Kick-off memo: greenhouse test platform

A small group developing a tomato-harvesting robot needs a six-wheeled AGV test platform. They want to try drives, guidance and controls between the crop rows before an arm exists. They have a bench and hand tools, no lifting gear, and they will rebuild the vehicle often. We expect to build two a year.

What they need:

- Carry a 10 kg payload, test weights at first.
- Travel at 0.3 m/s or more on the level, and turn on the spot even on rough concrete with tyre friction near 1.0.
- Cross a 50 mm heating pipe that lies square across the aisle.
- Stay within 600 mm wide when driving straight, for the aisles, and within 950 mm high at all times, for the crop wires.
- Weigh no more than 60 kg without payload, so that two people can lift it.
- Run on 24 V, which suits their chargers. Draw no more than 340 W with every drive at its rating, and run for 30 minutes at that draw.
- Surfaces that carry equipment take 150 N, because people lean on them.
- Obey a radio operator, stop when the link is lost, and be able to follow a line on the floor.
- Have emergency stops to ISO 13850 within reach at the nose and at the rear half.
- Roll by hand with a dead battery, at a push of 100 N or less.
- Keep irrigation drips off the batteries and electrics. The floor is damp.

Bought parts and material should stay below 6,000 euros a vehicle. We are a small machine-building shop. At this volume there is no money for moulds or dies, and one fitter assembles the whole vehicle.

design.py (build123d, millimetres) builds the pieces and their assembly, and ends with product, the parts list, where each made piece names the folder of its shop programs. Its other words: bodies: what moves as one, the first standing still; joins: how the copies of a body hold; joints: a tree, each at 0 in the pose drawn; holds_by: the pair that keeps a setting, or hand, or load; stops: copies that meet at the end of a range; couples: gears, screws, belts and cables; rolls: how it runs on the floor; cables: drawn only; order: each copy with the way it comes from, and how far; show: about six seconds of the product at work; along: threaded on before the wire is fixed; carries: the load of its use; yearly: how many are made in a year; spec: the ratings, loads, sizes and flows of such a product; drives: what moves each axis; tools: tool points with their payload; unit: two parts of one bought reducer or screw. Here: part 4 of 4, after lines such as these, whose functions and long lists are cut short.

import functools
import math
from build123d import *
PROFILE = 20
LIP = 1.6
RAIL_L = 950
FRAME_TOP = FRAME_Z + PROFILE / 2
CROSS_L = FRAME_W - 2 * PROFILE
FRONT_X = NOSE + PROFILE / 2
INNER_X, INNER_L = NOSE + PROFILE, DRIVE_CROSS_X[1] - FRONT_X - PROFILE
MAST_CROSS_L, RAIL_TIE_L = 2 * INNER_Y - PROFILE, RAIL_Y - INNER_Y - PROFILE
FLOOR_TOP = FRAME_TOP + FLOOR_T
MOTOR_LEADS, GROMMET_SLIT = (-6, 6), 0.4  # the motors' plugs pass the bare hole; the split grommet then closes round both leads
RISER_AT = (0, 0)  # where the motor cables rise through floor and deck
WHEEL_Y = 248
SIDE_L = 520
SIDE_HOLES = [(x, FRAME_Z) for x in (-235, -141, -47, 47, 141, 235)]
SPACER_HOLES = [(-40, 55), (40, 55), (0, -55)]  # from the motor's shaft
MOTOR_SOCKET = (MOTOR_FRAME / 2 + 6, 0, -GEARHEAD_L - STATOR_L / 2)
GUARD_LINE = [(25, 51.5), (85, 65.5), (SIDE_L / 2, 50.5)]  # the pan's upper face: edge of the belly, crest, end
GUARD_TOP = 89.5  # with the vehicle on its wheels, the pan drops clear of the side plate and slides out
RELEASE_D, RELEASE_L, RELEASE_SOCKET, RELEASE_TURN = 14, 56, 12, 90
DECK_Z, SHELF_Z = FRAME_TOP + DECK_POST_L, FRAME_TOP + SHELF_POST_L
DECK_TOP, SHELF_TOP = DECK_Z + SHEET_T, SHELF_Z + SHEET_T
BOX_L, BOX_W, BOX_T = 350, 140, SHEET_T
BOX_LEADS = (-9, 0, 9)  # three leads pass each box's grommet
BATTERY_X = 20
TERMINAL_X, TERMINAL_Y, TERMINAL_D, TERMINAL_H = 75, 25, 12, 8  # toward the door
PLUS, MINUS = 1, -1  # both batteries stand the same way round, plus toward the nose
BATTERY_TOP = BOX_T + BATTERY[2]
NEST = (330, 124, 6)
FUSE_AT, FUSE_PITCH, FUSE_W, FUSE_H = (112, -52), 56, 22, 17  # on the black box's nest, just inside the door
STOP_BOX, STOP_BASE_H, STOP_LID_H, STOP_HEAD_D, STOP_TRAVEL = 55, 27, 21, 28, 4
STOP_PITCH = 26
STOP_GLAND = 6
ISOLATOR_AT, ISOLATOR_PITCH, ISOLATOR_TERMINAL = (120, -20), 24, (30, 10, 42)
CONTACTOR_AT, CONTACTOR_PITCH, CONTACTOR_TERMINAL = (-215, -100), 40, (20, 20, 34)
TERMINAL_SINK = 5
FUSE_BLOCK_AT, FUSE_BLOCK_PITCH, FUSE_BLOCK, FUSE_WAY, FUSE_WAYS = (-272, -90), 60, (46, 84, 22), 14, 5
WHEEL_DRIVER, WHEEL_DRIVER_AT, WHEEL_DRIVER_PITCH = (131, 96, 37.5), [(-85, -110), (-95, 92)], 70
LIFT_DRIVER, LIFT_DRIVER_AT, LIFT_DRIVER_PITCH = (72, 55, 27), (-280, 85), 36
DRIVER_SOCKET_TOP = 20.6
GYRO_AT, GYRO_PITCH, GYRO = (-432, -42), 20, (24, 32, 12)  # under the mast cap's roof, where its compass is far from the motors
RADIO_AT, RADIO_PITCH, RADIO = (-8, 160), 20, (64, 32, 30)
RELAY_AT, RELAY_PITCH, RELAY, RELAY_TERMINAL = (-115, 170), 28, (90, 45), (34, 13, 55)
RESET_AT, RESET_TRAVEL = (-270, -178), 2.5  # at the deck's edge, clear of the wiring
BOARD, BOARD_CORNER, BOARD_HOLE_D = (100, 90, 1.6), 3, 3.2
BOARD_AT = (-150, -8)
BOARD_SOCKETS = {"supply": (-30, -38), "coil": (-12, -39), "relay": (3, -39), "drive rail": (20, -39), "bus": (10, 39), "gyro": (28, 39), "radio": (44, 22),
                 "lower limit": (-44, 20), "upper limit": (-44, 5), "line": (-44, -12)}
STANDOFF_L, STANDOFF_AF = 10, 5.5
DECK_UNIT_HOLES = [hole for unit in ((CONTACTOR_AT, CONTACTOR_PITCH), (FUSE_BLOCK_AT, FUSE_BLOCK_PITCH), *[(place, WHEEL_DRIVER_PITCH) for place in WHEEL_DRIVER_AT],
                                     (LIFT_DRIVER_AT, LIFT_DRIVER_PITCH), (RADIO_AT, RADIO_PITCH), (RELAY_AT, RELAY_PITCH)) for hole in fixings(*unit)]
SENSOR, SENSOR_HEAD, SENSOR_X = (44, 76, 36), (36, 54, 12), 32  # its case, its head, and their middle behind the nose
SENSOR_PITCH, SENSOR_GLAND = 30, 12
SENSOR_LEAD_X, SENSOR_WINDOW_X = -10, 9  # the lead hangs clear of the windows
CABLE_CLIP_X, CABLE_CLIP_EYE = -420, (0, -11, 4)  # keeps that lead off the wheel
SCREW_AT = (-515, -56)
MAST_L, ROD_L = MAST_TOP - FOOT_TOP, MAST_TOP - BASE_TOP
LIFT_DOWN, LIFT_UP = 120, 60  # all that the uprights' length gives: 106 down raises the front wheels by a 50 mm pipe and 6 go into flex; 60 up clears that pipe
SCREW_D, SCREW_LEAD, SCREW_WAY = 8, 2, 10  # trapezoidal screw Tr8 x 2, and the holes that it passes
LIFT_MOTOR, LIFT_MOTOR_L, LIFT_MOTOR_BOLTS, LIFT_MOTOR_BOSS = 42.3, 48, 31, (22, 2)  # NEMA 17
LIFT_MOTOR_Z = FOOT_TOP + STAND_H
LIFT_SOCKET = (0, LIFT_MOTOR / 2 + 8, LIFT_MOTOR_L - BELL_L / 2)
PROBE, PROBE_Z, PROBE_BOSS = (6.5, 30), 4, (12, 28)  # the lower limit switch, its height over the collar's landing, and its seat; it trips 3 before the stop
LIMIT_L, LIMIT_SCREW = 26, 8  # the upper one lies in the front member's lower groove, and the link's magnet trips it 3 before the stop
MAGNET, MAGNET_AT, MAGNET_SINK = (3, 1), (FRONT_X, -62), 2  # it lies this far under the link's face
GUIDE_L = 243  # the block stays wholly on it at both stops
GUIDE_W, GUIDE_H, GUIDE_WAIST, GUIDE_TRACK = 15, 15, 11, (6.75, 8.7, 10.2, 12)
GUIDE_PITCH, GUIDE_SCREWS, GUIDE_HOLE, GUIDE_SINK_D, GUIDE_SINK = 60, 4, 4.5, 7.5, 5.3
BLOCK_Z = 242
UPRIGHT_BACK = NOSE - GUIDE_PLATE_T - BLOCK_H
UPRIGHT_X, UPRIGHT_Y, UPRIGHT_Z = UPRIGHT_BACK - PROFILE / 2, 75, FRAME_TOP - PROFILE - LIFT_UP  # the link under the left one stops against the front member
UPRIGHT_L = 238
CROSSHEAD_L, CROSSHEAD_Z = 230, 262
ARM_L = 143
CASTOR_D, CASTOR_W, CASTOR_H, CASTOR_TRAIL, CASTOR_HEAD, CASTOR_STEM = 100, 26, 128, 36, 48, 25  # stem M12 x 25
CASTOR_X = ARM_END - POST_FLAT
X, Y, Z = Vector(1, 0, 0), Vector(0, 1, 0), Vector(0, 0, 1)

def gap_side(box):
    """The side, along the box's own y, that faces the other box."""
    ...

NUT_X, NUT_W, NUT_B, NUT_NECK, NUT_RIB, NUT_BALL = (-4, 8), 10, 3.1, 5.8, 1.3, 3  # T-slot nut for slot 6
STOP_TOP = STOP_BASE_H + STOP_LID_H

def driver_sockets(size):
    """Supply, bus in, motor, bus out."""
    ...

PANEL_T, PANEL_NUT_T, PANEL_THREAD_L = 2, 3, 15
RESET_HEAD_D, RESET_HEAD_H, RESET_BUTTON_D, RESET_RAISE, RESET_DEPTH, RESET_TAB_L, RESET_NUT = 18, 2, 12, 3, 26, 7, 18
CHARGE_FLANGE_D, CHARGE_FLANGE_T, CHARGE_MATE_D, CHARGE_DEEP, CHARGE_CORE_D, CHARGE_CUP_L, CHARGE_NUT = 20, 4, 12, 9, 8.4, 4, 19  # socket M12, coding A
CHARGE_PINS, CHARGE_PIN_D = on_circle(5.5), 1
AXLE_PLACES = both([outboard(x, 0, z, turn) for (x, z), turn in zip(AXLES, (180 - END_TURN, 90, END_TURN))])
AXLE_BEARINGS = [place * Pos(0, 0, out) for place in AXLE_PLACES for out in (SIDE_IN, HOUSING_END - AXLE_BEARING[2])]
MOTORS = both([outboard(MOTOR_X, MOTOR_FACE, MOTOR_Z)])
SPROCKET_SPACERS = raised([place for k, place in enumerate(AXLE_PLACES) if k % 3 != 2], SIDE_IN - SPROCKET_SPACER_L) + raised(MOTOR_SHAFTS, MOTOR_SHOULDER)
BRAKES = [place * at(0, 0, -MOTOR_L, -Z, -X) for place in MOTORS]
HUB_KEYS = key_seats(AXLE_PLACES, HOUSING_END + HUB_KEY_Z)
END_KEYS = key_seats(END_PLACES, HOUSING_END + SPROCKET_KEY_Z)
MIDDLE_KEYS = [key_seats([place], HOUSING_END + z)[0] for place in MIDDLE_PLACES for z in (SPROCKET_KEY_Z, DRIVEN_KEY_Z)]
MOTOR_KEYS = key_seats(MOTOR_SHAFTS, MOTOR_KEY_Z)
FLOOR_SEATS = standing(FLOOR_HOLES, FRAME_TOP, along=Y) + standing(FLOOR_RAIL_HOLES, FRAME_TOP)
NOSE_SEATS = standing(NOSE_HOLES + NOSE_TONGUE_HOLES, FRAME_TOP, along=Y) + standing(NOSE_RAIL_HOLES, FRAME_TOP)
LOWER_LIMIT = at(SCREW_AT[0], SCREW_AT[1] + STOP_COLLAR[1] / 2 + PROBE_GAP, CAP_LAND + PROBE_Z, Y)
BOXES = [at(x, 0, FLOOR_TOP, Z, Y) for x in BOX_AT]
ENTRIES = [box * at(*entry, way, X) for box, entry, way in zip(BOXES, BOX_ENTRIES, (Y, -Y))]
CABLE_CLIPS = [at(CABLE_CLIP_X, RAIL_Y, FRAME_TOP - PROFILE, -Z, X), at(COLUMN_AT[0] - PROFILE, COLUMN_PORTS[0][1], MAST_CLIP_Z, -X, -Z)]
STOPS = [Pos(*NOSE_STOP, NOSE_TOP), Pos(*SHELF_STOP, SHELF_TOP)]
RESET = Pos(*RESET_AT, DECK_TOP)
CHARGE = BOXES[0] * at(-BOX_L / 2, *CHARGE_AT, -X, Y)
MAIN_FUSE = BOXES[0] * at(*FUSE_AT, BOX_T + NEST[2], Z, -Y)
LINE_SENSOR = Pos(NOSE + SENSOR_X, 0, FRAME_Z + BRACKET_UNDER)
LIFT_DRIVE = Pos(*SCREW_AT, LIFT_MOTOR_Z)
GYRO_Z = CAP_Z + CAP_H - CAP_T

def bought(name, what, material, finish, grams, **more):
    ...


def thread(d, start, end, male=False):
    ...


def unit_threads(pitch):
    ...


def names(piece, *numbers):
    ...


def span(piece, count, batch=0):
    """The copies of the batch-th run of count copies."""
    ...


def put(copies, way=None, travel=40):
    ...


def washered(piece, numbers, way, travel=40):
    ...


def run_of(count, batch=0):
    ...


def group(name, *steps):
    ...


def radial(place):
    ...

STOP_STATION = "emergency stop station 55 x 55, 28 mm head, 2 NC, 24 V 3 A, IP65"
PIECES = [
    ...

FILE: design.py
    bought("Limit switch", "magnetic limit switch for slot 6, flush, switches at 3 mT, 10 to 30 V, NPN open collector", "PBT", "black plastic", 2,
           threads=[thread(3, (LIMIT_SCREW, 0, NUT_RIB), (LIMIT_SCREW, 0, -NUT_B))]),
    bought("Stop box base", STOP_STATION, "ABS", "black plastic", 50, threads=unit_threads(STOP_PITCH)),
    bought("Stop box lid", STOP_STATION, "ABS", "#f0a818 plastic", 28),
    bought("Stop bezel", STOP_STATION, "PA6", "black plastic", 8),
    bought("Stop head", STOP_STATION, "PA6", "red plastic", 8),
]

WHEELS = [f"{side} {axle} wheel" for side, axle in (("left", "front"), ("left", "middle"), ("left", "rear"), ("right", "rear"), ("right", "middle"), ("right", "front"))]
MOTOR_NAMES = ["left motor", "right motor"]
RELEASES = ["left brake release", "right brake release"]


def kind(k):
    """Whether axle k is a middle or an end one, and its number among those."""
    return ("Middle", k // 3 + 1) if k % 3 == 1 else ("End", 2 * (k // 3) + k % 3 // 2 + 1)


def of_axle(k, piece):
    return "{0} {2}-{1}".format(*kind(k), piece)


def inboard(k):
    """What goes onto the inner end of axle k, in order, each with the way and distance that it comes from."""
    (which, n), inward = kind(k), Y * (1 - 2 * (k // 3))
    spacer = f"Rear spacer-{k // 3 + 1}" if k % 3 == 2 else f"Sprocket spacer-{k - k // 3 + 1}"
    if which == "End":
        rows = [(spacer, f"End key-{n}", END_KEYS[n - 1], f"End sprocket-{n}")]
    else:
        rows = [(ring, f"Middle key-{i}", MIDDLE_KEYS[i - 1], f"{name} sprocket-{n}") for ring, i, name in zip((spacer, f"Row spacer-{n}"), run_of(2, n - 1), ("Middle", "Driven"))]
    stack = [step for ring, key, seat, wheel in rows for step in ((ring, inward, 90), (key, radial(seat), 15), (wheel, inward, 90))]
    return stack + [(f"Axle {piece}-{len(WHEELS) + k + 1}", inward, 20) for piece in ("washer", "screw")]


def on_motor(side):
    """The same for a motor's shaft."""
    out, n = Y * (2 * side - 1), side + 1
    return [(f"Sprocket spacer-{len(SPROCKET_SPACERS) - len(MOTORS) + n}", out, 50), (f"Motor key-{n}", radial(MOTOR_KEYS[side]), 15), (f"Motor sprocket-{n}", out, 50),
            *[(f"Axle {piece}-{2 * len(WHEELS) + n}", out, 20) for piece in ("washer", "screw")]]


def release_steps(side):
    """A brake's rod comes in through the other side plate."""
    return [put(f"Release rod-{side + 1}", radial(BRAKES[side]), RELEASE_L), put(f"Release screw-{side + 1}", Z, 20)]


def wheel_body(k):
    return [*[of_axle(k, piece) for piece in ("axle", "wheel", "tyre")], *[f"{piece}-{k + 1}" for piece in ("Bearing spacer", "Hub key", "Hub", "Axle washer", "Axle screw")],
            *span("Axle bearing inner ring", 2, k), *span("Wheel sleeve", 4, k), *span("Wheel screw", 4, k), *[copy for copy, *_ in inboard(k)]]


def axle_bearing(n):
    return [f"Axle bearing {ring} ring-{n}" for ring in ("inner", "outer")]


def side_drive(side):
    out, axles, n = Y * (2 * side - 1), range(3 * side, 3 * side + 3), side + 1
    steps = [put(f"Side plate-{n}"), put(span("Bearing housing", 3, side), out), put(span("Housing screw", 12, side), out, 100)]
    for k in axles:  # each bearing is pressed on by its inner ring, and slides into the housing
        shaft = group(f"axle of the {WHEELS[k]}", put(of_axle(k, "axle")), put(axle_bearing(2 * k + 2), -out, 180), put(f"Bearing spacer-{k + 1}", -out, 180))
        steps += [shaft, put("@" + shaft["group"], out, 180), put(axle_bearing(2 * k + 1), -out, 100), *[put(*step) for step in inboard(k)]]
    motor = group(f"{MOTOR_NAMES[side]} unit", put(f"Motor plate-{n}"), put([f"Gearmotor {part}-{n}" for part in ("case", "shaft", "release")], -out, 60), put(span("Gearmotor screw", 4, side), out),
                  *[put(*step) for step in on_motor(side)])
    return [motor, group(
        f"{('left', 'right')[side]} drive", *steps,
        *[{"put": [chain], "in_place": "wound"} for chain in span("Axle chain", 2, side)],  # laid round the sprockets and closed with a joining link
        put(span("Chain shoe", 2, side), Z, 110), *washered("Shoe", run_of(4, side), out),
        put(span("Motor spacer", len(SPACER_HOLES), side), -out, 80), *washered("Spacer", run_of(len(SPACER_HOLES), side), out),
        put(f"Guard wall-{n}", -out, 90), put(span("Guard wall screw", 2, 2 * side), -X), put(span("Guard wall screw", 2, 2 * side + 1), X),
        put("@" + motor["group"], -out, 70), put(span("Motor plate screw", len(SPACER_HOLES), side), -out, 160),
        {"put": [f"Motor chain-{n}"], "in_place": "wound"},
        put(f"Inner rail-{n}", Z), put(span("Side plate nut", len(SIDE_HOLES), side), X, INNER_L), *washered("Side plate", run_of(len(SIDE_HOLES), side), out),
        put(span("Floor nut", 2, 2 + side), X, INNER_L))]


def wheel_steps(k):
    out = Y * (2 * (k // 3) - 1)
    return [put(f"Hub key-{k + 1}", radial(HUB_KEYS[k]), 15), put(f"Hub-{k + 1}", out), put(f"Axle washer-{k + 1}", out), put(f"Axle screw-{k + 1}", out),
            group(f"tyred {WHEELS[k]}", put(of_axle(k, "wheel")), put(of_axle(k, "tyre"), out), put(span("Wheel sleeve", 4, k), out)), put(f"@tyred {WHEELS[k]}", out), put(span("Wheel screw", 4, k), out)]


def through_door(copy, lift):
    return {"put": [copy], "path": [[0, 0, lift], [0, BOX_L, 0]]}


BOX_NAMES = ("Battery", "Rear")


def box_steps(k):
    """A box is closed on the bench, since no hand gets into the gap between the two."""
    (box, tray, cover, wall), gap = [f"{BOX_NAMES[k]} {piece}" for piece in ("box", "tray", "cover", "wall")], -gap_side(k) * X
    nuts = [put(span("Clinch nut", 2, batch), way, 15) for batch, way in ((2 * k, -X), (2 * k + 1, X), (4 + k, -Y))]
    fittings = [put([f"Charging socket {piece}-1" for piece in ("shell", "insert", "contacts")], -Y), put("Charging socket nut-1", Y), put("Main fuse-1", Z), put(span("Main fuse screw", 2), Z)]
    return [group(cover.lower(), put(f"{cover}-1"), put(span("Clinch nut", 2, 6 + k), -gap, 15), put(f"{wall}-1", gap), put(span("Box wall screw", 2, k), gap), put(f"Box grommet-{k + 1}", gap)),
            group(box.lower(), put(f"{tray}-1"), *nuts, put(f"Battery nest-{k + 1}", Z, 240), put(span("Tie rod", 2, k), Z), *([] if k else fittings),
                  put(f"@{cover.lower()}", Z, 240), put(span("Battery cover screw", 2, 2 * k), X), put(span("Battery cover screw", 2, 2 * k + 1), -X)),
            put(f"@{box.lower()}", Z, 240), put(span("Tray screw", 4, k), -Z, 15)]


def battery_steps(k):
    """A battery goes in through its door, the way that it is changed: only the door's two screws need a tool."""
    n, clamp = k + 1, f"{BOX_NAMES[k].lower()} clamp"
    return [through_door(f"Battery-{n}", NEST[2] + 2), group(clamp, put(f"Battery clamp-{n}"), put(f"Clamp pad-{n}", -Z)), through_door("@" + clamp, 14),
            *[through_door(nut, 8) for nut in span("Clamp nut", 2, k)], put(f"{BOX_NAMES[k]} door-1", Y), put(span("Battery door screw", 2, k), Y)]


def guide_steps(k):
    n, name = k + 1, f"{('left', 'right')[k]} upright"
    return [group(name, put(f"Upright-{n}"), put(span("Guide rail nut", GUIDE_SCREWS, k), Z, UPRIGHT_L), put(f"Guide rail-{n}", X), put(span("Guide rail screw", GUIDE_SCREWS, k), X),
                  put(f"Guide block-{n}", Z, GUIDE_L), put(f"Guide plate-{n}", X), put(span("Guide block screw", 4, k), X)),
            put("@" + name, -X), *washered("Guide plate", run_of(2, k), -X), put(span("Base edge screw", 2, k), -X)]


def stop_station(n):
    return [f"{piece}-{n}" for piece in ("Stop box base", "Stop box lid", "Stop bezel", "Stop head")]


# The screws of the drives, hubs, wheels and lift, the posts' studs and the castor's stem go in with medium threadlocker.
ORDER = [
    *side_drive(0), *side_drive(1),
    put("@left drive"), put(span("Tie bar", 2), Y, 260), put(span("Tie bar screw", 2), -Y), put("@right drive", Y, 260), put(span("Tie bar screw", 2, 1), Y),
    *release_steps(0), *release_steps(1),
    put(names("Nose nut", 5, 6, 7), -X, 100),
    group("nose bearer", put("Mast cross member-1"), put(span("Nose nut", 2), Y, MAST_CROSS_L)), group("floor bearer", put("Mast cross member-2"), put(span("Floor nut", 2), Y, MAST_CROSS_L)),
    put("Rail tie-1", -Y), put("Rail tie screw-1", Y), put("Rail tie-2", Y), put("Rail tie screw-2", -Y),
    put("@nose bearer", Z), put("@floor bearer", Z), put(span("Mast cross screw", 2), -Y), put(span("Mast cross screw", 2, 1), Y),
    group("front member", put("Drive cross member-1"), put(span("Guide plate nut", 4) + span("Sensor bracket nut", 2), Y, CROSS_L)),
    put("@front member", -X), put(span("Inner rail screw", 2), -X), put("Drive cross member-2", X), put(span("Inner rail screw", 2, 1), X),
    put("Side rail-1", Z), put(span("Rail screw", 3), -Y), put("Cross member-1", Z), put("Rail screw-4", -Y),
    put([*span("Floor nut", 2, 1), *span("Nose nut", 2, 1), "Limit switch-1"], Y, CROSS_L), put("Limit switch screw-1", -Z, 15),
    put("Side rail-2", Z), put(span("Rail screw", 4, 1), Y), put([*span("Post nut", 8), "Cable clip nut-1"], X, RAIL_L), put(span("End cap", 2), -X), put(span("End cap", 2, 1), X),
    put("Sensor bracket-1", -X, 70), put(span("Sensor bracket screw", 2), -X), put(["Line sensor-1", "Line sensor head-1"], -Z), put(span("Line sensor screw", 2), Z),
    put("Cable clip-1", -Z), put("Cable clip screw-1", -Z), put("Floor plate-1", Z), put(span("Floor screw", len(FLOOR_SEATS)), Z), put("Floor grommet-1", Z),
    group("lift drive", put("Motor stand-1"), put(["Lift motor case-1", "Lift motor stator-1", "Lead nut-1", "Lead screw-1"], Z, 200), put(span("Lift motor screw", 4), -Z),
          put("Motor housing-1", Z, 450), put(span("Motor housing screw", 4), Z, 70), put("Drip shield-1", Z, 400), put("Mast foot-1", -Z, 170), put(span("Motor stand screw", 4), -Z),
          put("Mast column-1", Z), put(span("Column foot screw", 4), -Z), put("Cable clip nut-2", Z, MAST_L), put("Mast clip-1", -X), put("Cable clip screw-2", -X)),
    group("mast cap", put("Mast cap-1"), put("Proximity switch-1", Y), put("Gyro-1", -Z, 15), put(span("Gyro screw", 2), Z)),
    group("mast", put("Nose plate-1"), put("Mast base-1", Z), put(span("Mast base screw", 3), -Z), put("@lift drive", Z, 150), put(span("Mast foot screw", 3), -Z),
          put(span("Mast rod", 3), Z), put(span("Rod foot screw", 3), -Z), put("Top plate-1", Z), put(span("Top plate screw", 5), Z),
          put("@mast cap", Z, 150), *washered("Mast cap", (1, 2), Z, 80), put("Stop collar-1", Z), put("Stop screw-1", -X, 15), put(stop_station(1), Z), put(span("Stop box screw", 2), -Z)),
    put("@mast", Z, 150), put(span("Nose screw", len(NOSE_SEATS)), Z),
    *guide_steps(0), *guide_steps(1),
    group("lift link", put("Lift link-1"), put("Limit magnet-1", Z, 15)), put("@lift link", -Z), put(["Link screw-1", "Link nut-1"], -Z), put("Screw tube-1", Z, 170),
    group("castor arm", put("Crosshead-1"), put("Castor arm-1", -X), put(span("Arm screw", 2), X), put(span("Arm bracket nut", 4), -Y, CROSSHEAD_L), put(names("Arm bracket nut", 5, 6), -X, ARM_L),
          put("Arm bracket-1", -Y), *washered("Arm bracket", run_of(4), -X), *washered("Arm bracket", (5, 6), -Y), put("Castor post-1", -X), put(span("Castor post screw", 2), -X),
          put(["Castor head-1", "Castor fork-1", "Castor wheel-1"], -Z), put(span("Corner nut", 4), Y, CROSSHEAD_L),
          put(span("Corner bracket", 2), -Z), put(span("Corner screw", 2), -Z), put(span("Corner bracket", 2, 1), Z), put(span("Corner screw", 2, 1), Z)),
    put(span("Corner nut", 4, 1), Z, UPRIGHT_L), put("@castor arm", -X), put(span("Corner screw", 4, 1), -X), put(span("Upright cap", 2), Z),
    *box_steps(0), *box_steps(1),
    put(span("Post stud", 8), Z), put(span("Deck post", 4) + span("Shelf post", 4), Z),
    group("deck", put("Deck-1"), put("Deck grommet-1", Z), put(["Contactor-1", "Fuse block-1", "Safety relay-1"], Z), put(["Radio receiver-1", "Aerial-1"], Z),
          put(["Reset body-1", "Reset button-1"], Z), put("Reset nut-1", -Z),
          *[put([f"{driver} sink-{n}", f"{driver} board-{n}"], Z) for driver, n in (("Wheel driver", 1), ("Wheel driver", 2), ("Lift driver", 1))],
          put(span("Deck unit screw", len(DECK_UNIT_HOLES)), -Z), put(span("Standoff", 4), Z), put(span("Standoff screw", 4), -Z), put("Controller board-1", Z), put(span("Board screw", 4), Z)),
    put("@deck", Z), put(span("Deck screw", 4), Z),
    group("shelf", put("Shelf-1"), put("Isolator-1", Z), put(stop_station(2), Z), put(span("Shelf unit screw", 4), -Z)),
    put("@shelf", Z), put(span("Cover clip", 2), Z, 50), put(span("Shelf screw", 4), Z),
    *battery_steps(0), *battery_steps(1),
    *[step for k in range(len(WHEELS)) for step in wheel_steps(k)],
    # The pans come off first for service, with the vehicle on its wheels.
    {"put": span("Chain guard", 2), "path": [[0, 0, GUARD_LINE[-1][1] - GUARD_TOP - 1], [SIDE_L + 20, 0, 0]]},
    put(span("Guard screw", 2), -X), put(span("Guard screw", 2, 1), X), put("Guard tab screw-1", -Y, 15), put("Guard tab screw-2", Y, 15),
    put("Rain cover-1", Z, 400),
]


def cable(d, colour, *points):
    """Points are (x, y, z), or (place, heading)."""
    places = [Vector(p[0] if len(p) == 2 else p) for p in points]
    legs = [(b - a).normalized() for a, b in zip(places, places[1:])]
    ways = [p[1] if len(p) == 2 else legs[k - 1] + legs[k] for k, p in enumerate(points)]
    return {"d": d, "finish": f"{colour} plastic",
            "through": [["frame", list(place), [round(v, 3) for v in way.normalized()]] for place, way in zip(places, ways)]}


def twin(d, *points, colours=("red", "black"), apart=Y):
    """Two wires side by side."""
    shifted = [[(Vector(p[0]) + shift, p[1]) if len(p) == 2 else tuple(Vector(p) + shift) for p in points] for shift in (apart * (d / 2 + 0.2), apart * (-d / 2 - 0.2))]
    return [cable(d, colour, *way) for colour, way in zip(colours, shifted)]


def arch(start, end, top, sway=0):
    """The points of a lead that rises from one terminal and drops into another, swayed to its left."""
    run = (Vector(end) - Vector(start)).project_to_plane(Plane.XY)
    crown = Vector(start) + run / 2 + Z.cross(run).normalized() * sway
    return (start, Z), ((crown.X, crown.Y, top), run), (end, -Z)


def terminal(place, sizes, level, along, across):
    return place[0] + along * sizes[0], place[1] + across * sizes[1], level + sizes[2] - TERMINAL_SINK


def at_isolator(along, across):
    return terminal(ISOLATOR_AT, ISOLATOR_TERMINAL, SHELF_TOP, along, across)


def at_contactor(along, across):
    return terminal(CONTACTOR_AT, CONTACTOR_TERMINAL, DECK_TOP, along, across)


def at_relay(along, across):
    return terminal(RELAY_AT, RELAY_TERMINAL, DECK_TOP, along, across)


def at_fuses(side, way):
    # The feeds enter on side -1 and the fused ways leave on side 1; each black wire ends on the negative bus and is drawn beside its red one
    return FUSE_BLOCK_AT[0] + side * (FUSE_BLOCK[0] / 2 - 6), FUSE_BLOCK_AT[1] + (way - (FUSE_WAYS - 1) / 2) * FUSE_WAY, DECK_TOP + FUSE_BLOCK[2]


def at_driver(which, socket):
    (x, y), size = [*[(place, WHEEL_DRIVER) for place in WHEEL_DRIVER_AT], (LIFT_DRIVER_AT, LIFT_DRIVER)][which]
    return x + driver_sockets(size)[socket][0], y + driver_sockets(size)[socket][1], DECK_TOP + DRIVER_SOCKET_TOP


def at_board(socket):
    return BOARD_AT[0] + BOARD_SOCKETS[socket][0], BOARD_AT[1] + BOARD_SOCKETS[socket][1], DECK_TOP + STANDOFF_L + BOARD[2]


def at_battery(box, pole, way):
    return (BOXES[box] * Pos(BATTERY_X + TERMINAL_X, pole * TERMINAL_Y, BATTERY_TOP + TERMINAL_H / 2)).position + way * TERMINAL_D / 2


def at_main_fuse(way):
    """The feed is way 1, the 5 A way 0 and the 30 A way -1."""
    return (MAIN_FUSE * Pos(0, way * FUSE_PITCH / 4, FUSE_H)).position


def at_stop(k):
    return (STOPS[k] * Pos(STOP_BOX / 2 + STOP_GLAND, 0, STOP_BASE_H / 2)).position


def at_charge(way):
    """Two of the socket's contacts carry each pole."""
    return (CHARGE * Pos(way * CHARGE_PINS[0][0], 0, -PANEL_THREAD_L - CHARGE_CUP_L)).position


def through_clip(k):
    return [((CABLE_CLIPS[k] * Pos(CABLE_CLIP_EYE) * Pos(run, 0, 0)).position, Plane(CABLE_CLIPS[k]).x_dir) for run in (-10, 10)]


def through_box(box, lead, way):
    return [((ENTRIES[box] * Pos(BOX_LEADS[lead], 0, BOX_T / 2)).position + way * run, way) for run in (-3, 3)]

def down_to_motor(side):
    way = 1 - 2 * side
    return [*[((RISER_AT[0] + MOTOR_LEADS[side], RISER_AT[1], z), -Z) for z in (DECK_TOP + 5, DECK_Z - 5, FLOOR_TOP + 5, FRAME_TOP - 25)],
            ((MOTORS[side] * Pos(MOTOR_SOCKET)).position, -X * way)]


def coil(x, y, z, radius, turns):
    """Spare length, wound up and stood on the deck's edge."""
    return [((x + radius * math.cos(a), y + 1.3 * k, z - radius * math.sin(a)), Vector(-math.sin(a), 0, -math.cos(a))) for k in range(4 * turns + 1) for a in [(k + 1) * math.pi / 2]]


# Rails: 24 V 30 A from two batteries in series, through the main fuse and both poles of the isolator, in 6 mm2.
#   Drive rail 24 V 24 A peak: through the contactor to fuses of 15, 15 and 5 A; a fourth way of 2 A takes the precharge. Logic rail 24 V 2 A: from the isolator in 4 mm2 to its own fuse, stays on at a stop.
#   5 V 1 A: converter on the controller board, for processor, bus, gyro, radio receiver and line sensor.
#   Charging 28.8 V 4 A: from the socket in the black box, through the 5 A way of the main fuse holder, straight to the batteries.
# Left and right gear motor, with Hall sensors and brake: wheel drivers 1 and 2 (10 A peak, brake output), one hybrid cable each through deck and floor.
#   Each brake's release switch lies in its driver's enable input, so a side that is set free by hand can't be driven.
# Lift motor and its encoder: lift driver (3 A peak), one hybrid cable. The motor stands still, so no cable moves with the lift.
# Both stop buttons: two channels each, to the safety relay. It closes only when Reset is pressed and let go while the contactor's mirror contact shows the contactor open.
#   Its first contact feeds the contactor's coil and a 22 ohm precharge, which a one-shot on the controller board switches on for 0.3 s, through a 0.2 A resettable fuse.
#   The controller pulls the coil in only if the drive rail has risen by then.
#   Its second contact feeds the three drivers' enable inputs, through a switch on the controller board and along the bus cable.
#   A watchdog holds that switch and the coil: both drop when the controller says so, or 0.1 s after its last pulse. Without power or enable the brakes close.
# Radio receiver: the operator's hold-to-run sticks for travel, turn and lift, and the choice of line following; a lost link stops all drives.
# Limit switches, line sensor and gyro: a socket each on the controller board. RS-485: controller, lift driver, wheel driver 2, wheel driver 1.
CABLES = [
    # The batteries: series link from the front one's minus to the rear one's plus, the front plus to the fuse, both poles to the isolator, and the charging pair
    cable(6, "red", (at_battery(0, MINUS, -Y), -Y), (170, 40, 420), (150, -55, 418), (146, -108, 365), (182, -115, 310), *through_box(0, 1, X), *through_box(1, 0, X),
          (282, -115, 314), (300, -108, 368), (298, -55, 418), (296, 40, 420), (at_battery(1, PLUS, -Y), Y)),
    cable(6, "red", (at_battery(0, PLUS, Y), Y), (134, 134, 400), (164, 152, 368), (194, 136, 310), (at_main_fuse(1), -Z)),
    cable(6, "red", (at_main_fuse(-1), Z), ((210, 50, 300), -Y), (204, -50, 302), ((192, -100, 302), -Y), *through_box(0, 0, X), ((243, -145, 296), -Y - Z / 2), (229, -173, 270), (200, -186, 246),
          ((130, -184, 240), -X), ((76, -184, 290), Z), ((74, -184, 358), Z), ((102, -186, 388), X), ((128, -190, 358), -Z), ((132, -194, 288), -Z), ((170, -195, 250), X), ((210, -195, 292), Z),
          (212, -196, 420), ((206, -207, 495), Z), (204, -186, 552), (196, -110, 572), ((168, -52, 578), Y - X), (at_isolator(1, -1), -Z)),
    cable(6, "black", (at_battery(1, MINUS, -Y), -Y), (343, 40, 420), (340, -58, 422), (326, -96, 372), (290, -97, 310), *through_box(1, 2, -X), ((227, -92, 324), Z + Y / 2), (236, -20, 420),
          ((256, 6, 495), Z), (240, 6, 558), ((185, -4, 580), -X), (at_isolator(1, 1), -Z)),
    cable(2.6, "red", (at_main_fuse(0), Z), ((210, 55, 322), -Y), (200, -80, 334), (178, -126, 326), (172, -138, 300), (at_charge(1), -Y)),
    cable(2.6, "black", (at_battery(1, MINUS, X), X), (368, 76, 416), (374, 0, 422), (360, -96, 350), (300, -106, 296), *through_box(1, 1, -X), *through_box(0, 2, -X), (184, -116, 290), (at_charge(-1), -Y)),
    # From the isolator over the deck
    cable(6, "red", (at_isolator(-1, -1), Z), ((62, -32, 574), -X), (14, -40, 525), (6, -62, 462), (-45, -80, 432), (-120, -72, 440), ((-172, -98, 436), -X - Y), (at_contactor(1, -1), -Z)),
    cable(5, "red", (at_isolator(-1, -1), Z), ((64, -22, 566), -X), (18, -14, 520), (8, -30, 462), (-45, -52, 438), (-120, -36, 444), (-210, -16, 436), ((-268, -32, 420), -X - Y), (at_fuses(-1, 4), -Z)),
    cable(6, "black", (at_isolator(-1, 1), Z), ((60, -4, 574), -X), (12, 8, 520), (2, 16, 455), (-50, -4, 425), (-150, -28, 428), (-235, -58, 436), ((-272, -78, 420), -X - Y / 2 - Z / 2), (at_fuses(-1, 2), -Z)),
    cable(6, "red", *arch(at_contactor(-1, -1), at_fuses(-1, 0), 422)),
    *twin(3.4, *arch(at_fuses(1, 0), at_driver(0, 0), 418, -30), apart=X),
    *twin(3.4, *arch(at_fuses(1, 1), at_driver(1, 0), 446, 30), apart=X),
    *twin(2.6, *arch(at_fuses(1, 2), at_driver(2, 0), 428), apart=X),
    *twin(2.2, *arch(at_fuses(1, 4), at_board("supply"), 412, 8)),
    cable(2.2, "red", *arch(at_contactor(1, 1), Vector(at_board("coil")) + X * 1.3, 416)),
    cable(2.2, "white", *arch(at_contactor(-1, 1), Vector(at_board("coil")) - X * 1.3, 440, 16)),
    *twin(2.2, *arch(at_board("drive rail"), at_fuses(1, 3), 448)),
    # The safety relay: contacts, mirror contact, reset and the two stop buttons
    cable(4, "red", *arch(at_board("relay"), at_relay(1, -1), 452)),
    *[cable(2.2, "red", *arch(at_contactor(way, 0), Vector(at_relay(-1, -1)) + X * 1.3 * way, 450, -6 * way)) for way in (-1, 1)],
    cable(3, "grey", ((RESET * Pos(0, 0, -RESET_DEPTH - RESET_TAB_L)).position, -Z), (-288, -160, 314), (-336, -135, 335), (-336, -95, 388), (-280, -10, 396), (-222, 80, 404), (-196, 150, 430),
          ((-168, 168, 442), X), (at_relay(-1, 0), -Z)),
    *twin(3, (at_stop(0), X), (-400, -138, 245), (-346, -116, 290), (-340, -96, 362), (-330, -40, 394), (-312, 36, 402), (-280, 130, 420), (-220, 172, 436), ((-172, 182, 446), X), (at_relay(-1, 1), -Z), colours=("red", "green")),
    cable(4, "white", (at_stop(1), X), ((195, -186, 520), -Y), ((176, -208, 512), -X - Z / 3), (115, -209, 474), (62, -207, 410), *coil(-12, -186, 425, 42, 2), (-110, -182, 384), (-200, -166, 376), (-262, -152, 378),
          (-306, -136, 380), (-314, -70, 386), (-296, -4, 384), (-240, 30, 392), (-170, 44, 420), (-80, 100, 446), ((-58, 146, 448), Y), (at_relay(1, 0), -Z)),
    # Motors and bus
    cable(8, "#7c1c28", (at_driver(0, 2), Z), ((-58, -140, 418), -X), ((-128, -100, 420), Y), ((-80, -52, 420), X), ((-20, -28, 412), X + 2 * Y), *down_to_motor(0)),
    cable(8, "#7c1c28", (at_driver(1, 2), Z), ((-15, 36, 420), X - 1.7 * Y), *down_to_motor(1)),
    cable(5, "black", ((LIFT_DRIVE * Pos(LIFT_SOCKET)).position, Y), (-514, 40, 312), (-488, 112, 290), ((-420, 140, 262), X), (-358, 132, 300), (-344, 116, 385), (-310, 92, 424), ((-272, 76, 420), X - Y / 3 - Z / 3),
          (at_driver(2, 2), -Z)),
    cable(4, "grey", *arch(at_board("bus"), at_driver(2, 1), 440)),
    cable(4, "black", *arch(at_driver(2, 3), at_driver(1, 1), 428, 10)),
    cable(4, "red", *arch(at_driver(1, 3), at_driver(0, 1), 458)),
    # Radio and sensors
    cable(3, "white", *arch(at_board("radio"), (RADIO_AT[0] - RADIO[0] / 4, RADIO_AT[1], DECK_TOP + RADIO[2]), 432, -20)),
    cable(4, "black", ((GYRO_AT[0], GYRO_AT[1] + GYRO[1] / 2, GYRO_Z - GYRO[2] / 2), Y), ((-446, 20, 648), -X), ((-472, 8, 610), -Z), (-467, -10, 520), *through_clip(1), (-465, 8, 340), (-464, 32, 294),
          (-420, 56, 276), (-362, 50, 310), (-338, 44, 385), (-260, 44, 416), ((-160, 38, 412), X), (at_board("gyro"), -Z)),
    cable(3, "black", ((LOWER_LIMIT * Pos(0, 0, PROBE[1])).position, Y), ((-518, 28, 622), Y), ((-520, 52, 580), -Z), (-518, 40, 450), (-506, 40, 380), (-480, 84, 305), ((-420, 108, 268), X), (-356, 96, 310),
          (-338, 56, 394), (-262, 30, 408), ((-216, 16, 402), X), (at_board("lower limit"), -Z)),
    cable(2.6, "black", *[((FRONT_X, y, FRAME_TOP - PROFILE + LIP + NUT_B / 2), Y) for y in (MAGNET_AT[1] + LIMIT_L / 2, 100)], ((FRONT_X, 140, 200), Y), (-505, 204, 202), (-470, 212, 250), (-400, 196, 300),
          (-344, 170, 380), (-312, 130, 432), (-250, 40, 426), ((-214, 4, 404), X - Y / 2 - Z / 2), (at_board("upper limit"), -Z)),
    cable(4, "black", ((LINE_SENSOR * Pos(SENSOR_LEAD_X, 0, -SENSOR[2] - SENSOR_HEAD[2] - SENSOR_GLAND)).position, -Z), ((-526, 38, 108), Y), (-522, 92, 150), (-490, 170, 192),
          *through_clip(0), (-365, 220, 215), (-342, 230, 270), (-335, 222, 335), (-322, 185, 408), (-285, 130, 442), (-232, 50, 438), (-205, -4, 412), (at_board("line"), -Z)),
]
# A pipe crossing, led by radio: the castor rises over the pipe, presses down beyond it to raise the front wheels,
# carries the nose until the middle wheels are over, and is drawn in before the rear wheels climb.
RUN = 300
CASTOR_TURN = math.degrees(RUN / (CASTOR_D / 2))

product = {
    "name": "Six-wheeled AGV test platform",
    "yearly": 2,
    "pieces": {name: entry for piece in PIECES for name, entry in piece.items()},
    "bodies": {
        "frame": ["Side rail-1"],
        **{name: wheel_body(k) for k, name in enumerate(WHEELS)},
        **{name: [f"Gearmotor shaft-{k + 1}", *[copy for copy, *_ in on_motor(k)]] for k, name in enumerate(MOTOR_NAMES)},
        **{name: [f"{piece}-{k + 1}" for piece in ("Gearmotor release", "Release rod", "Release screw")] for k, name in enumerate(RELEASES)},
        "carriage": [copy for piece, count in {
            "Lead screw": 1, "Stop collar": 1, "Stop screw": 1, "Lift link": 1, "Limit magnet": 1, "Link screw": 1, "Link nut": 1,
            "Upright": 2, "Upright cap": 2, "Guide rail": 2, "Guide rail nut": 2 * GUIDE_SCREWS, "Guide rail screw": 2 * GUIDE_SCREWS, "Crosshead": 1, "Corner bracket": 4, "Corner nut": 8,
            "Corner screw": 8, "Castor arm": 1, "Arm screw": 2, "Arm bracket": 1, "Arm bracket nut": 6, "Arm bracket washer": 6, "Arm bracket screw": 6,
            "Castor post": 1, "Castor post screw": 2, "Castor head": 1,
        }.items() for copy in span(piece, count)],
        "lift rotor": ["Lead nut-1"],
        "castor fork": ["Castor fork-1"],
        "castor wheel": ["Castor wheel-1"],
        "nose stop button": ["Stop head-1"],
        "rear stop button": ["Stop head-2"],
        "reset button": ["Reset button-1"],
    },
    "joins": [
        *[[f"End cap-{k + 1}", f"Side rail-{k % 2 + 1}", "press"] for k in range(4)],
        *[[f"Upright cap-{n}", f"Upright-{n}", "press"] for n in (1, 2)],
        *[[f"Axle bearing inner ring-{k + 1}", of_axle(k // 2, "axle"), "press"] for k in range(len(AXLE_BEARINGS))],
        *[[of_axle(k, "tyre"), of_axle(k, "wheel"), "glue"] for k in range(len(WHEELS))],
        *[[sleeve, of_axle(k, "wheel"), "glue"] for k in range(len(WHEELS)) for sleeve in span("Wheel sleeve", 4, k)],
        ["Limit magnet-1", "Lift link-1", "glue"], ["Proximity switch-1", "Mast cap-1", "glue"],
        ["Screw tube-1", "Mast cap-1", "glue"],  # with silicone, which can be cut to reach the stop collar
        ["Drip shield-1", "Motor housing-1", "press"],
        *[[f"Clamp pad-{n}", f"Battery clamp-{n}", "glue"] for n in (1, 2)],
        *[["Rain cover-1", clip, "glue"] for clip in span("Cover clip", 2)],  # with double-sided tape
        *[[nut, f"{name} tray-1", "press"] for k, name in enumerate(BOX_NAMES) for nut in span("Clinch nut", 4, k) + span("Clinch nut", 2, 4 + k)],
        *[[nut, f"{name} cover-1", "press"] for k, name in enumerate(BOX_NAMES) for nut in span("Clinch nut", 2, 6 + k)],
        ["Charging socket insert-1", "Charging socket shell-1", "press"],
        ["Floor grommet-1", "Floor plate-1", "snap"], ["Deck grommet-1", "Deck-1", "snap"], *[[f"Box grommet-{k + 1}", f"{name} wall-1", "snap"] for k, name in enumerate(BOX_NAMES)],
    ],
    "joints": [
        *[{"name": name, "type": "hinge", "on": "frame", "moves": name, "at": list((place * Pos(0, 0, WHEEL_Y)).position), "axis": [0, -1, 0]} for name, place in zip(WHEELS, AXLE_PLACES)],
        *[{"name": name, "type": "hinge", "on": "frame", "moves": name, "at": list(place.position), "axis": [0, -1, 0]} for name, place in zip(MOTOR_NAMES, MOTORS)],
        {"name": "lift", "type": "slide", "on": "frame", "moves": "carriage", "at": [UPRIGHT_BACK + GUIDE_H / 2, -UPRIGHT_Y, BLOCK_Z], "axis": [0, 0, 1], "range": [-LIFT_DOWN, LIFT_UP]},
        {"name": "lift rotor", "type": "hinge", "on": "frame", "moves": "lift rotor", "at": [*SCREW_AT, LIFT_MOTOR_Z + LIFT_MOTOR_L / 2], "axis": [0, 0, 1]},
        {"name": "castor swivel", "type": "hinge", "on": "carriage", "moves": "castor fork", "at": [CASTOR_X, 0, CASTOR_H], "axis": [0, 0, 1]},
        {"name": "castor wheel", "type": "hinge", "on": "castor fork", "moves": "castor wheel", "at": [CASTOR_X + CASTOR_TRAIL, 0, CASTOR_D / 2], "axis": [0, -1, 0]},
        *[{"name": name, "type": "slide", "on": "frame", "moves": name, "at": list((place * Pos(0, 0, STOP_TOP)).position), "axis": [0, 0, -1], "range": [0, STOP_TRAVEL],
           "holds_by": [f"Stop head-{k + 1}", f"Stop bezel-{k + 1}"]} for k, (name, place) in enumerate(zip(("nose stop button", "rear stop button"), STOPS))],
        {"name": "reset button", "type": "slide", "on": "frame", "moves": "reset button", "at": list(RESET.position), "axis": [0, 0, -1], "range": [0, RESET_TRAVEL], "holds_by": ["Reset button-1", "Reset body-1"]},
        *[{"name": name, "type": "hinge", "on": "frame", "moves": name, "at": list(place.position), "axis": [round(v) for v in radial(place)], "range": [0, RELEASE_TURN],
           "holds_by": [f"Gearmotor release-{k + 1}", f"Gearmotor case-{k + 1}"]} for k, (name, place) in enumerate(zip(RELEASES, BRAKES))],
    ],
    "stops": [{"joint": "lift", "at": -LIFT_DOWN, "between": ["Stop collar-1", "Mast cap-1"]}, {"joint": "lift", "at": LIFT_UP, "between": ["Lift link-1", "Drive cross member-1"]}],
    "couples": [
        *[{"follows": follower, "drive": WHEELS[3 * side + 1], "between": [small, f"{large} sprocket-{side + 1}"], "belt": chain} for side in (0, 1) for large, follower, small, chain in (
            ("Middle", WHEELS[3 * side], f"End sprocket-{2 * side + 1}", f"Axle chain-{2 * side + 1}"),
            ("Middle", WHEELS[3 * side + 2], f"End sprocket-{2 * side + 2}", f"Axle chain-{2 * side + 2}"),
            ("Driven", MOTOR_NAMES[side], f"Motor sprocket-{side + 1}", f"Motor chain-{side + 1}"))],
        {"follows": "lift rotor", "drive": "lift", "ratio": -360 / SCREW_LEAD, "between": ["Lead nut-1", "Lead screw-1"], "unit": True},
    ],
    "drives": [
        # 13.7 N m x 30 / 17 x 0.97 at 60 rpm x 17 / 30: 0.37 m/s; a spin on a grippy floor takes 22; the drivers are limited to 1.3 times the rating, for the gearhead's bearing
        *[{"joint": WHEELS[3 * side + 1], "by": [f"Gearmotor case-{side + 1}", f"Gearmotor shaft-{side + 1}"], "rated": 23.4, "peak": 30.4, "speed": 204, "brake": True} for side in (0, 1)],
        # 0.25 N m at 600 rpm on a 2 mm lead at 35% efficiency gives 275 N, and 0.42 N m at a crawl 460 N; the screw locks itself
        {"joint": "lift", "by": ["Lift motor case-1", "Lead nut-1"], "rated": 250, "peak": 450, "speed": 20},
    ],
    "tools": [{"on": "Floor plate-1", "at": [-150, 0, FLOOR_TOP], "payload_kg": 10}],
    "rolls": {"along": [-1, 0, 0], "wheels": [[name, of_axle(k, "tyre")] for k, name in enumerate(WHEELS)]},
    "cables": CABLES,
    "order": ORDER,
    "show": [
        {"move": {"lift": LIFT_UP}, "seconds": 1.3},
        {"move": {"roll": RUN}, "seconds": 1.2},
        {"move": {"lift": 0}, "seconds": 1.3},
        {"move": {"roll": 2 * RUN, "castor wheel": CASTOR_TURN}, "seconds": 1.2},
        {"move": {"roll": 0, "castor swivel": 180, "castor wheel": 3 * CASTOR_TURN}, "seconds": 2},
    ],
    "carries": [{"on": ["Floor plate-1"], "newtons": 100}],
    "spec": {
        "grams": 50000,
        "volts": 24, "watts": 340,  # drawn from the batteries, all three motors at their rating
        "loads": [
            {"on": "Deck-1", "newtons": 150}, {"on": "Shelf-1", "newtons": 150},  # the electrics, and a hand that leans or strikes the stop button
            {"on": "Castor post-1", "newtons": 250, "way": [0, 0, 1]},  # the castor carries the nose with the lift's rated thrust
            {"on": "Castor post-1", "newtons": 400, "way": [1, 0, 0], "at": [CASTOR_X, 0, CASTOR_D / 2]},  # it stands against a kerb, and the tyres push until they slip
        ],
    },
}
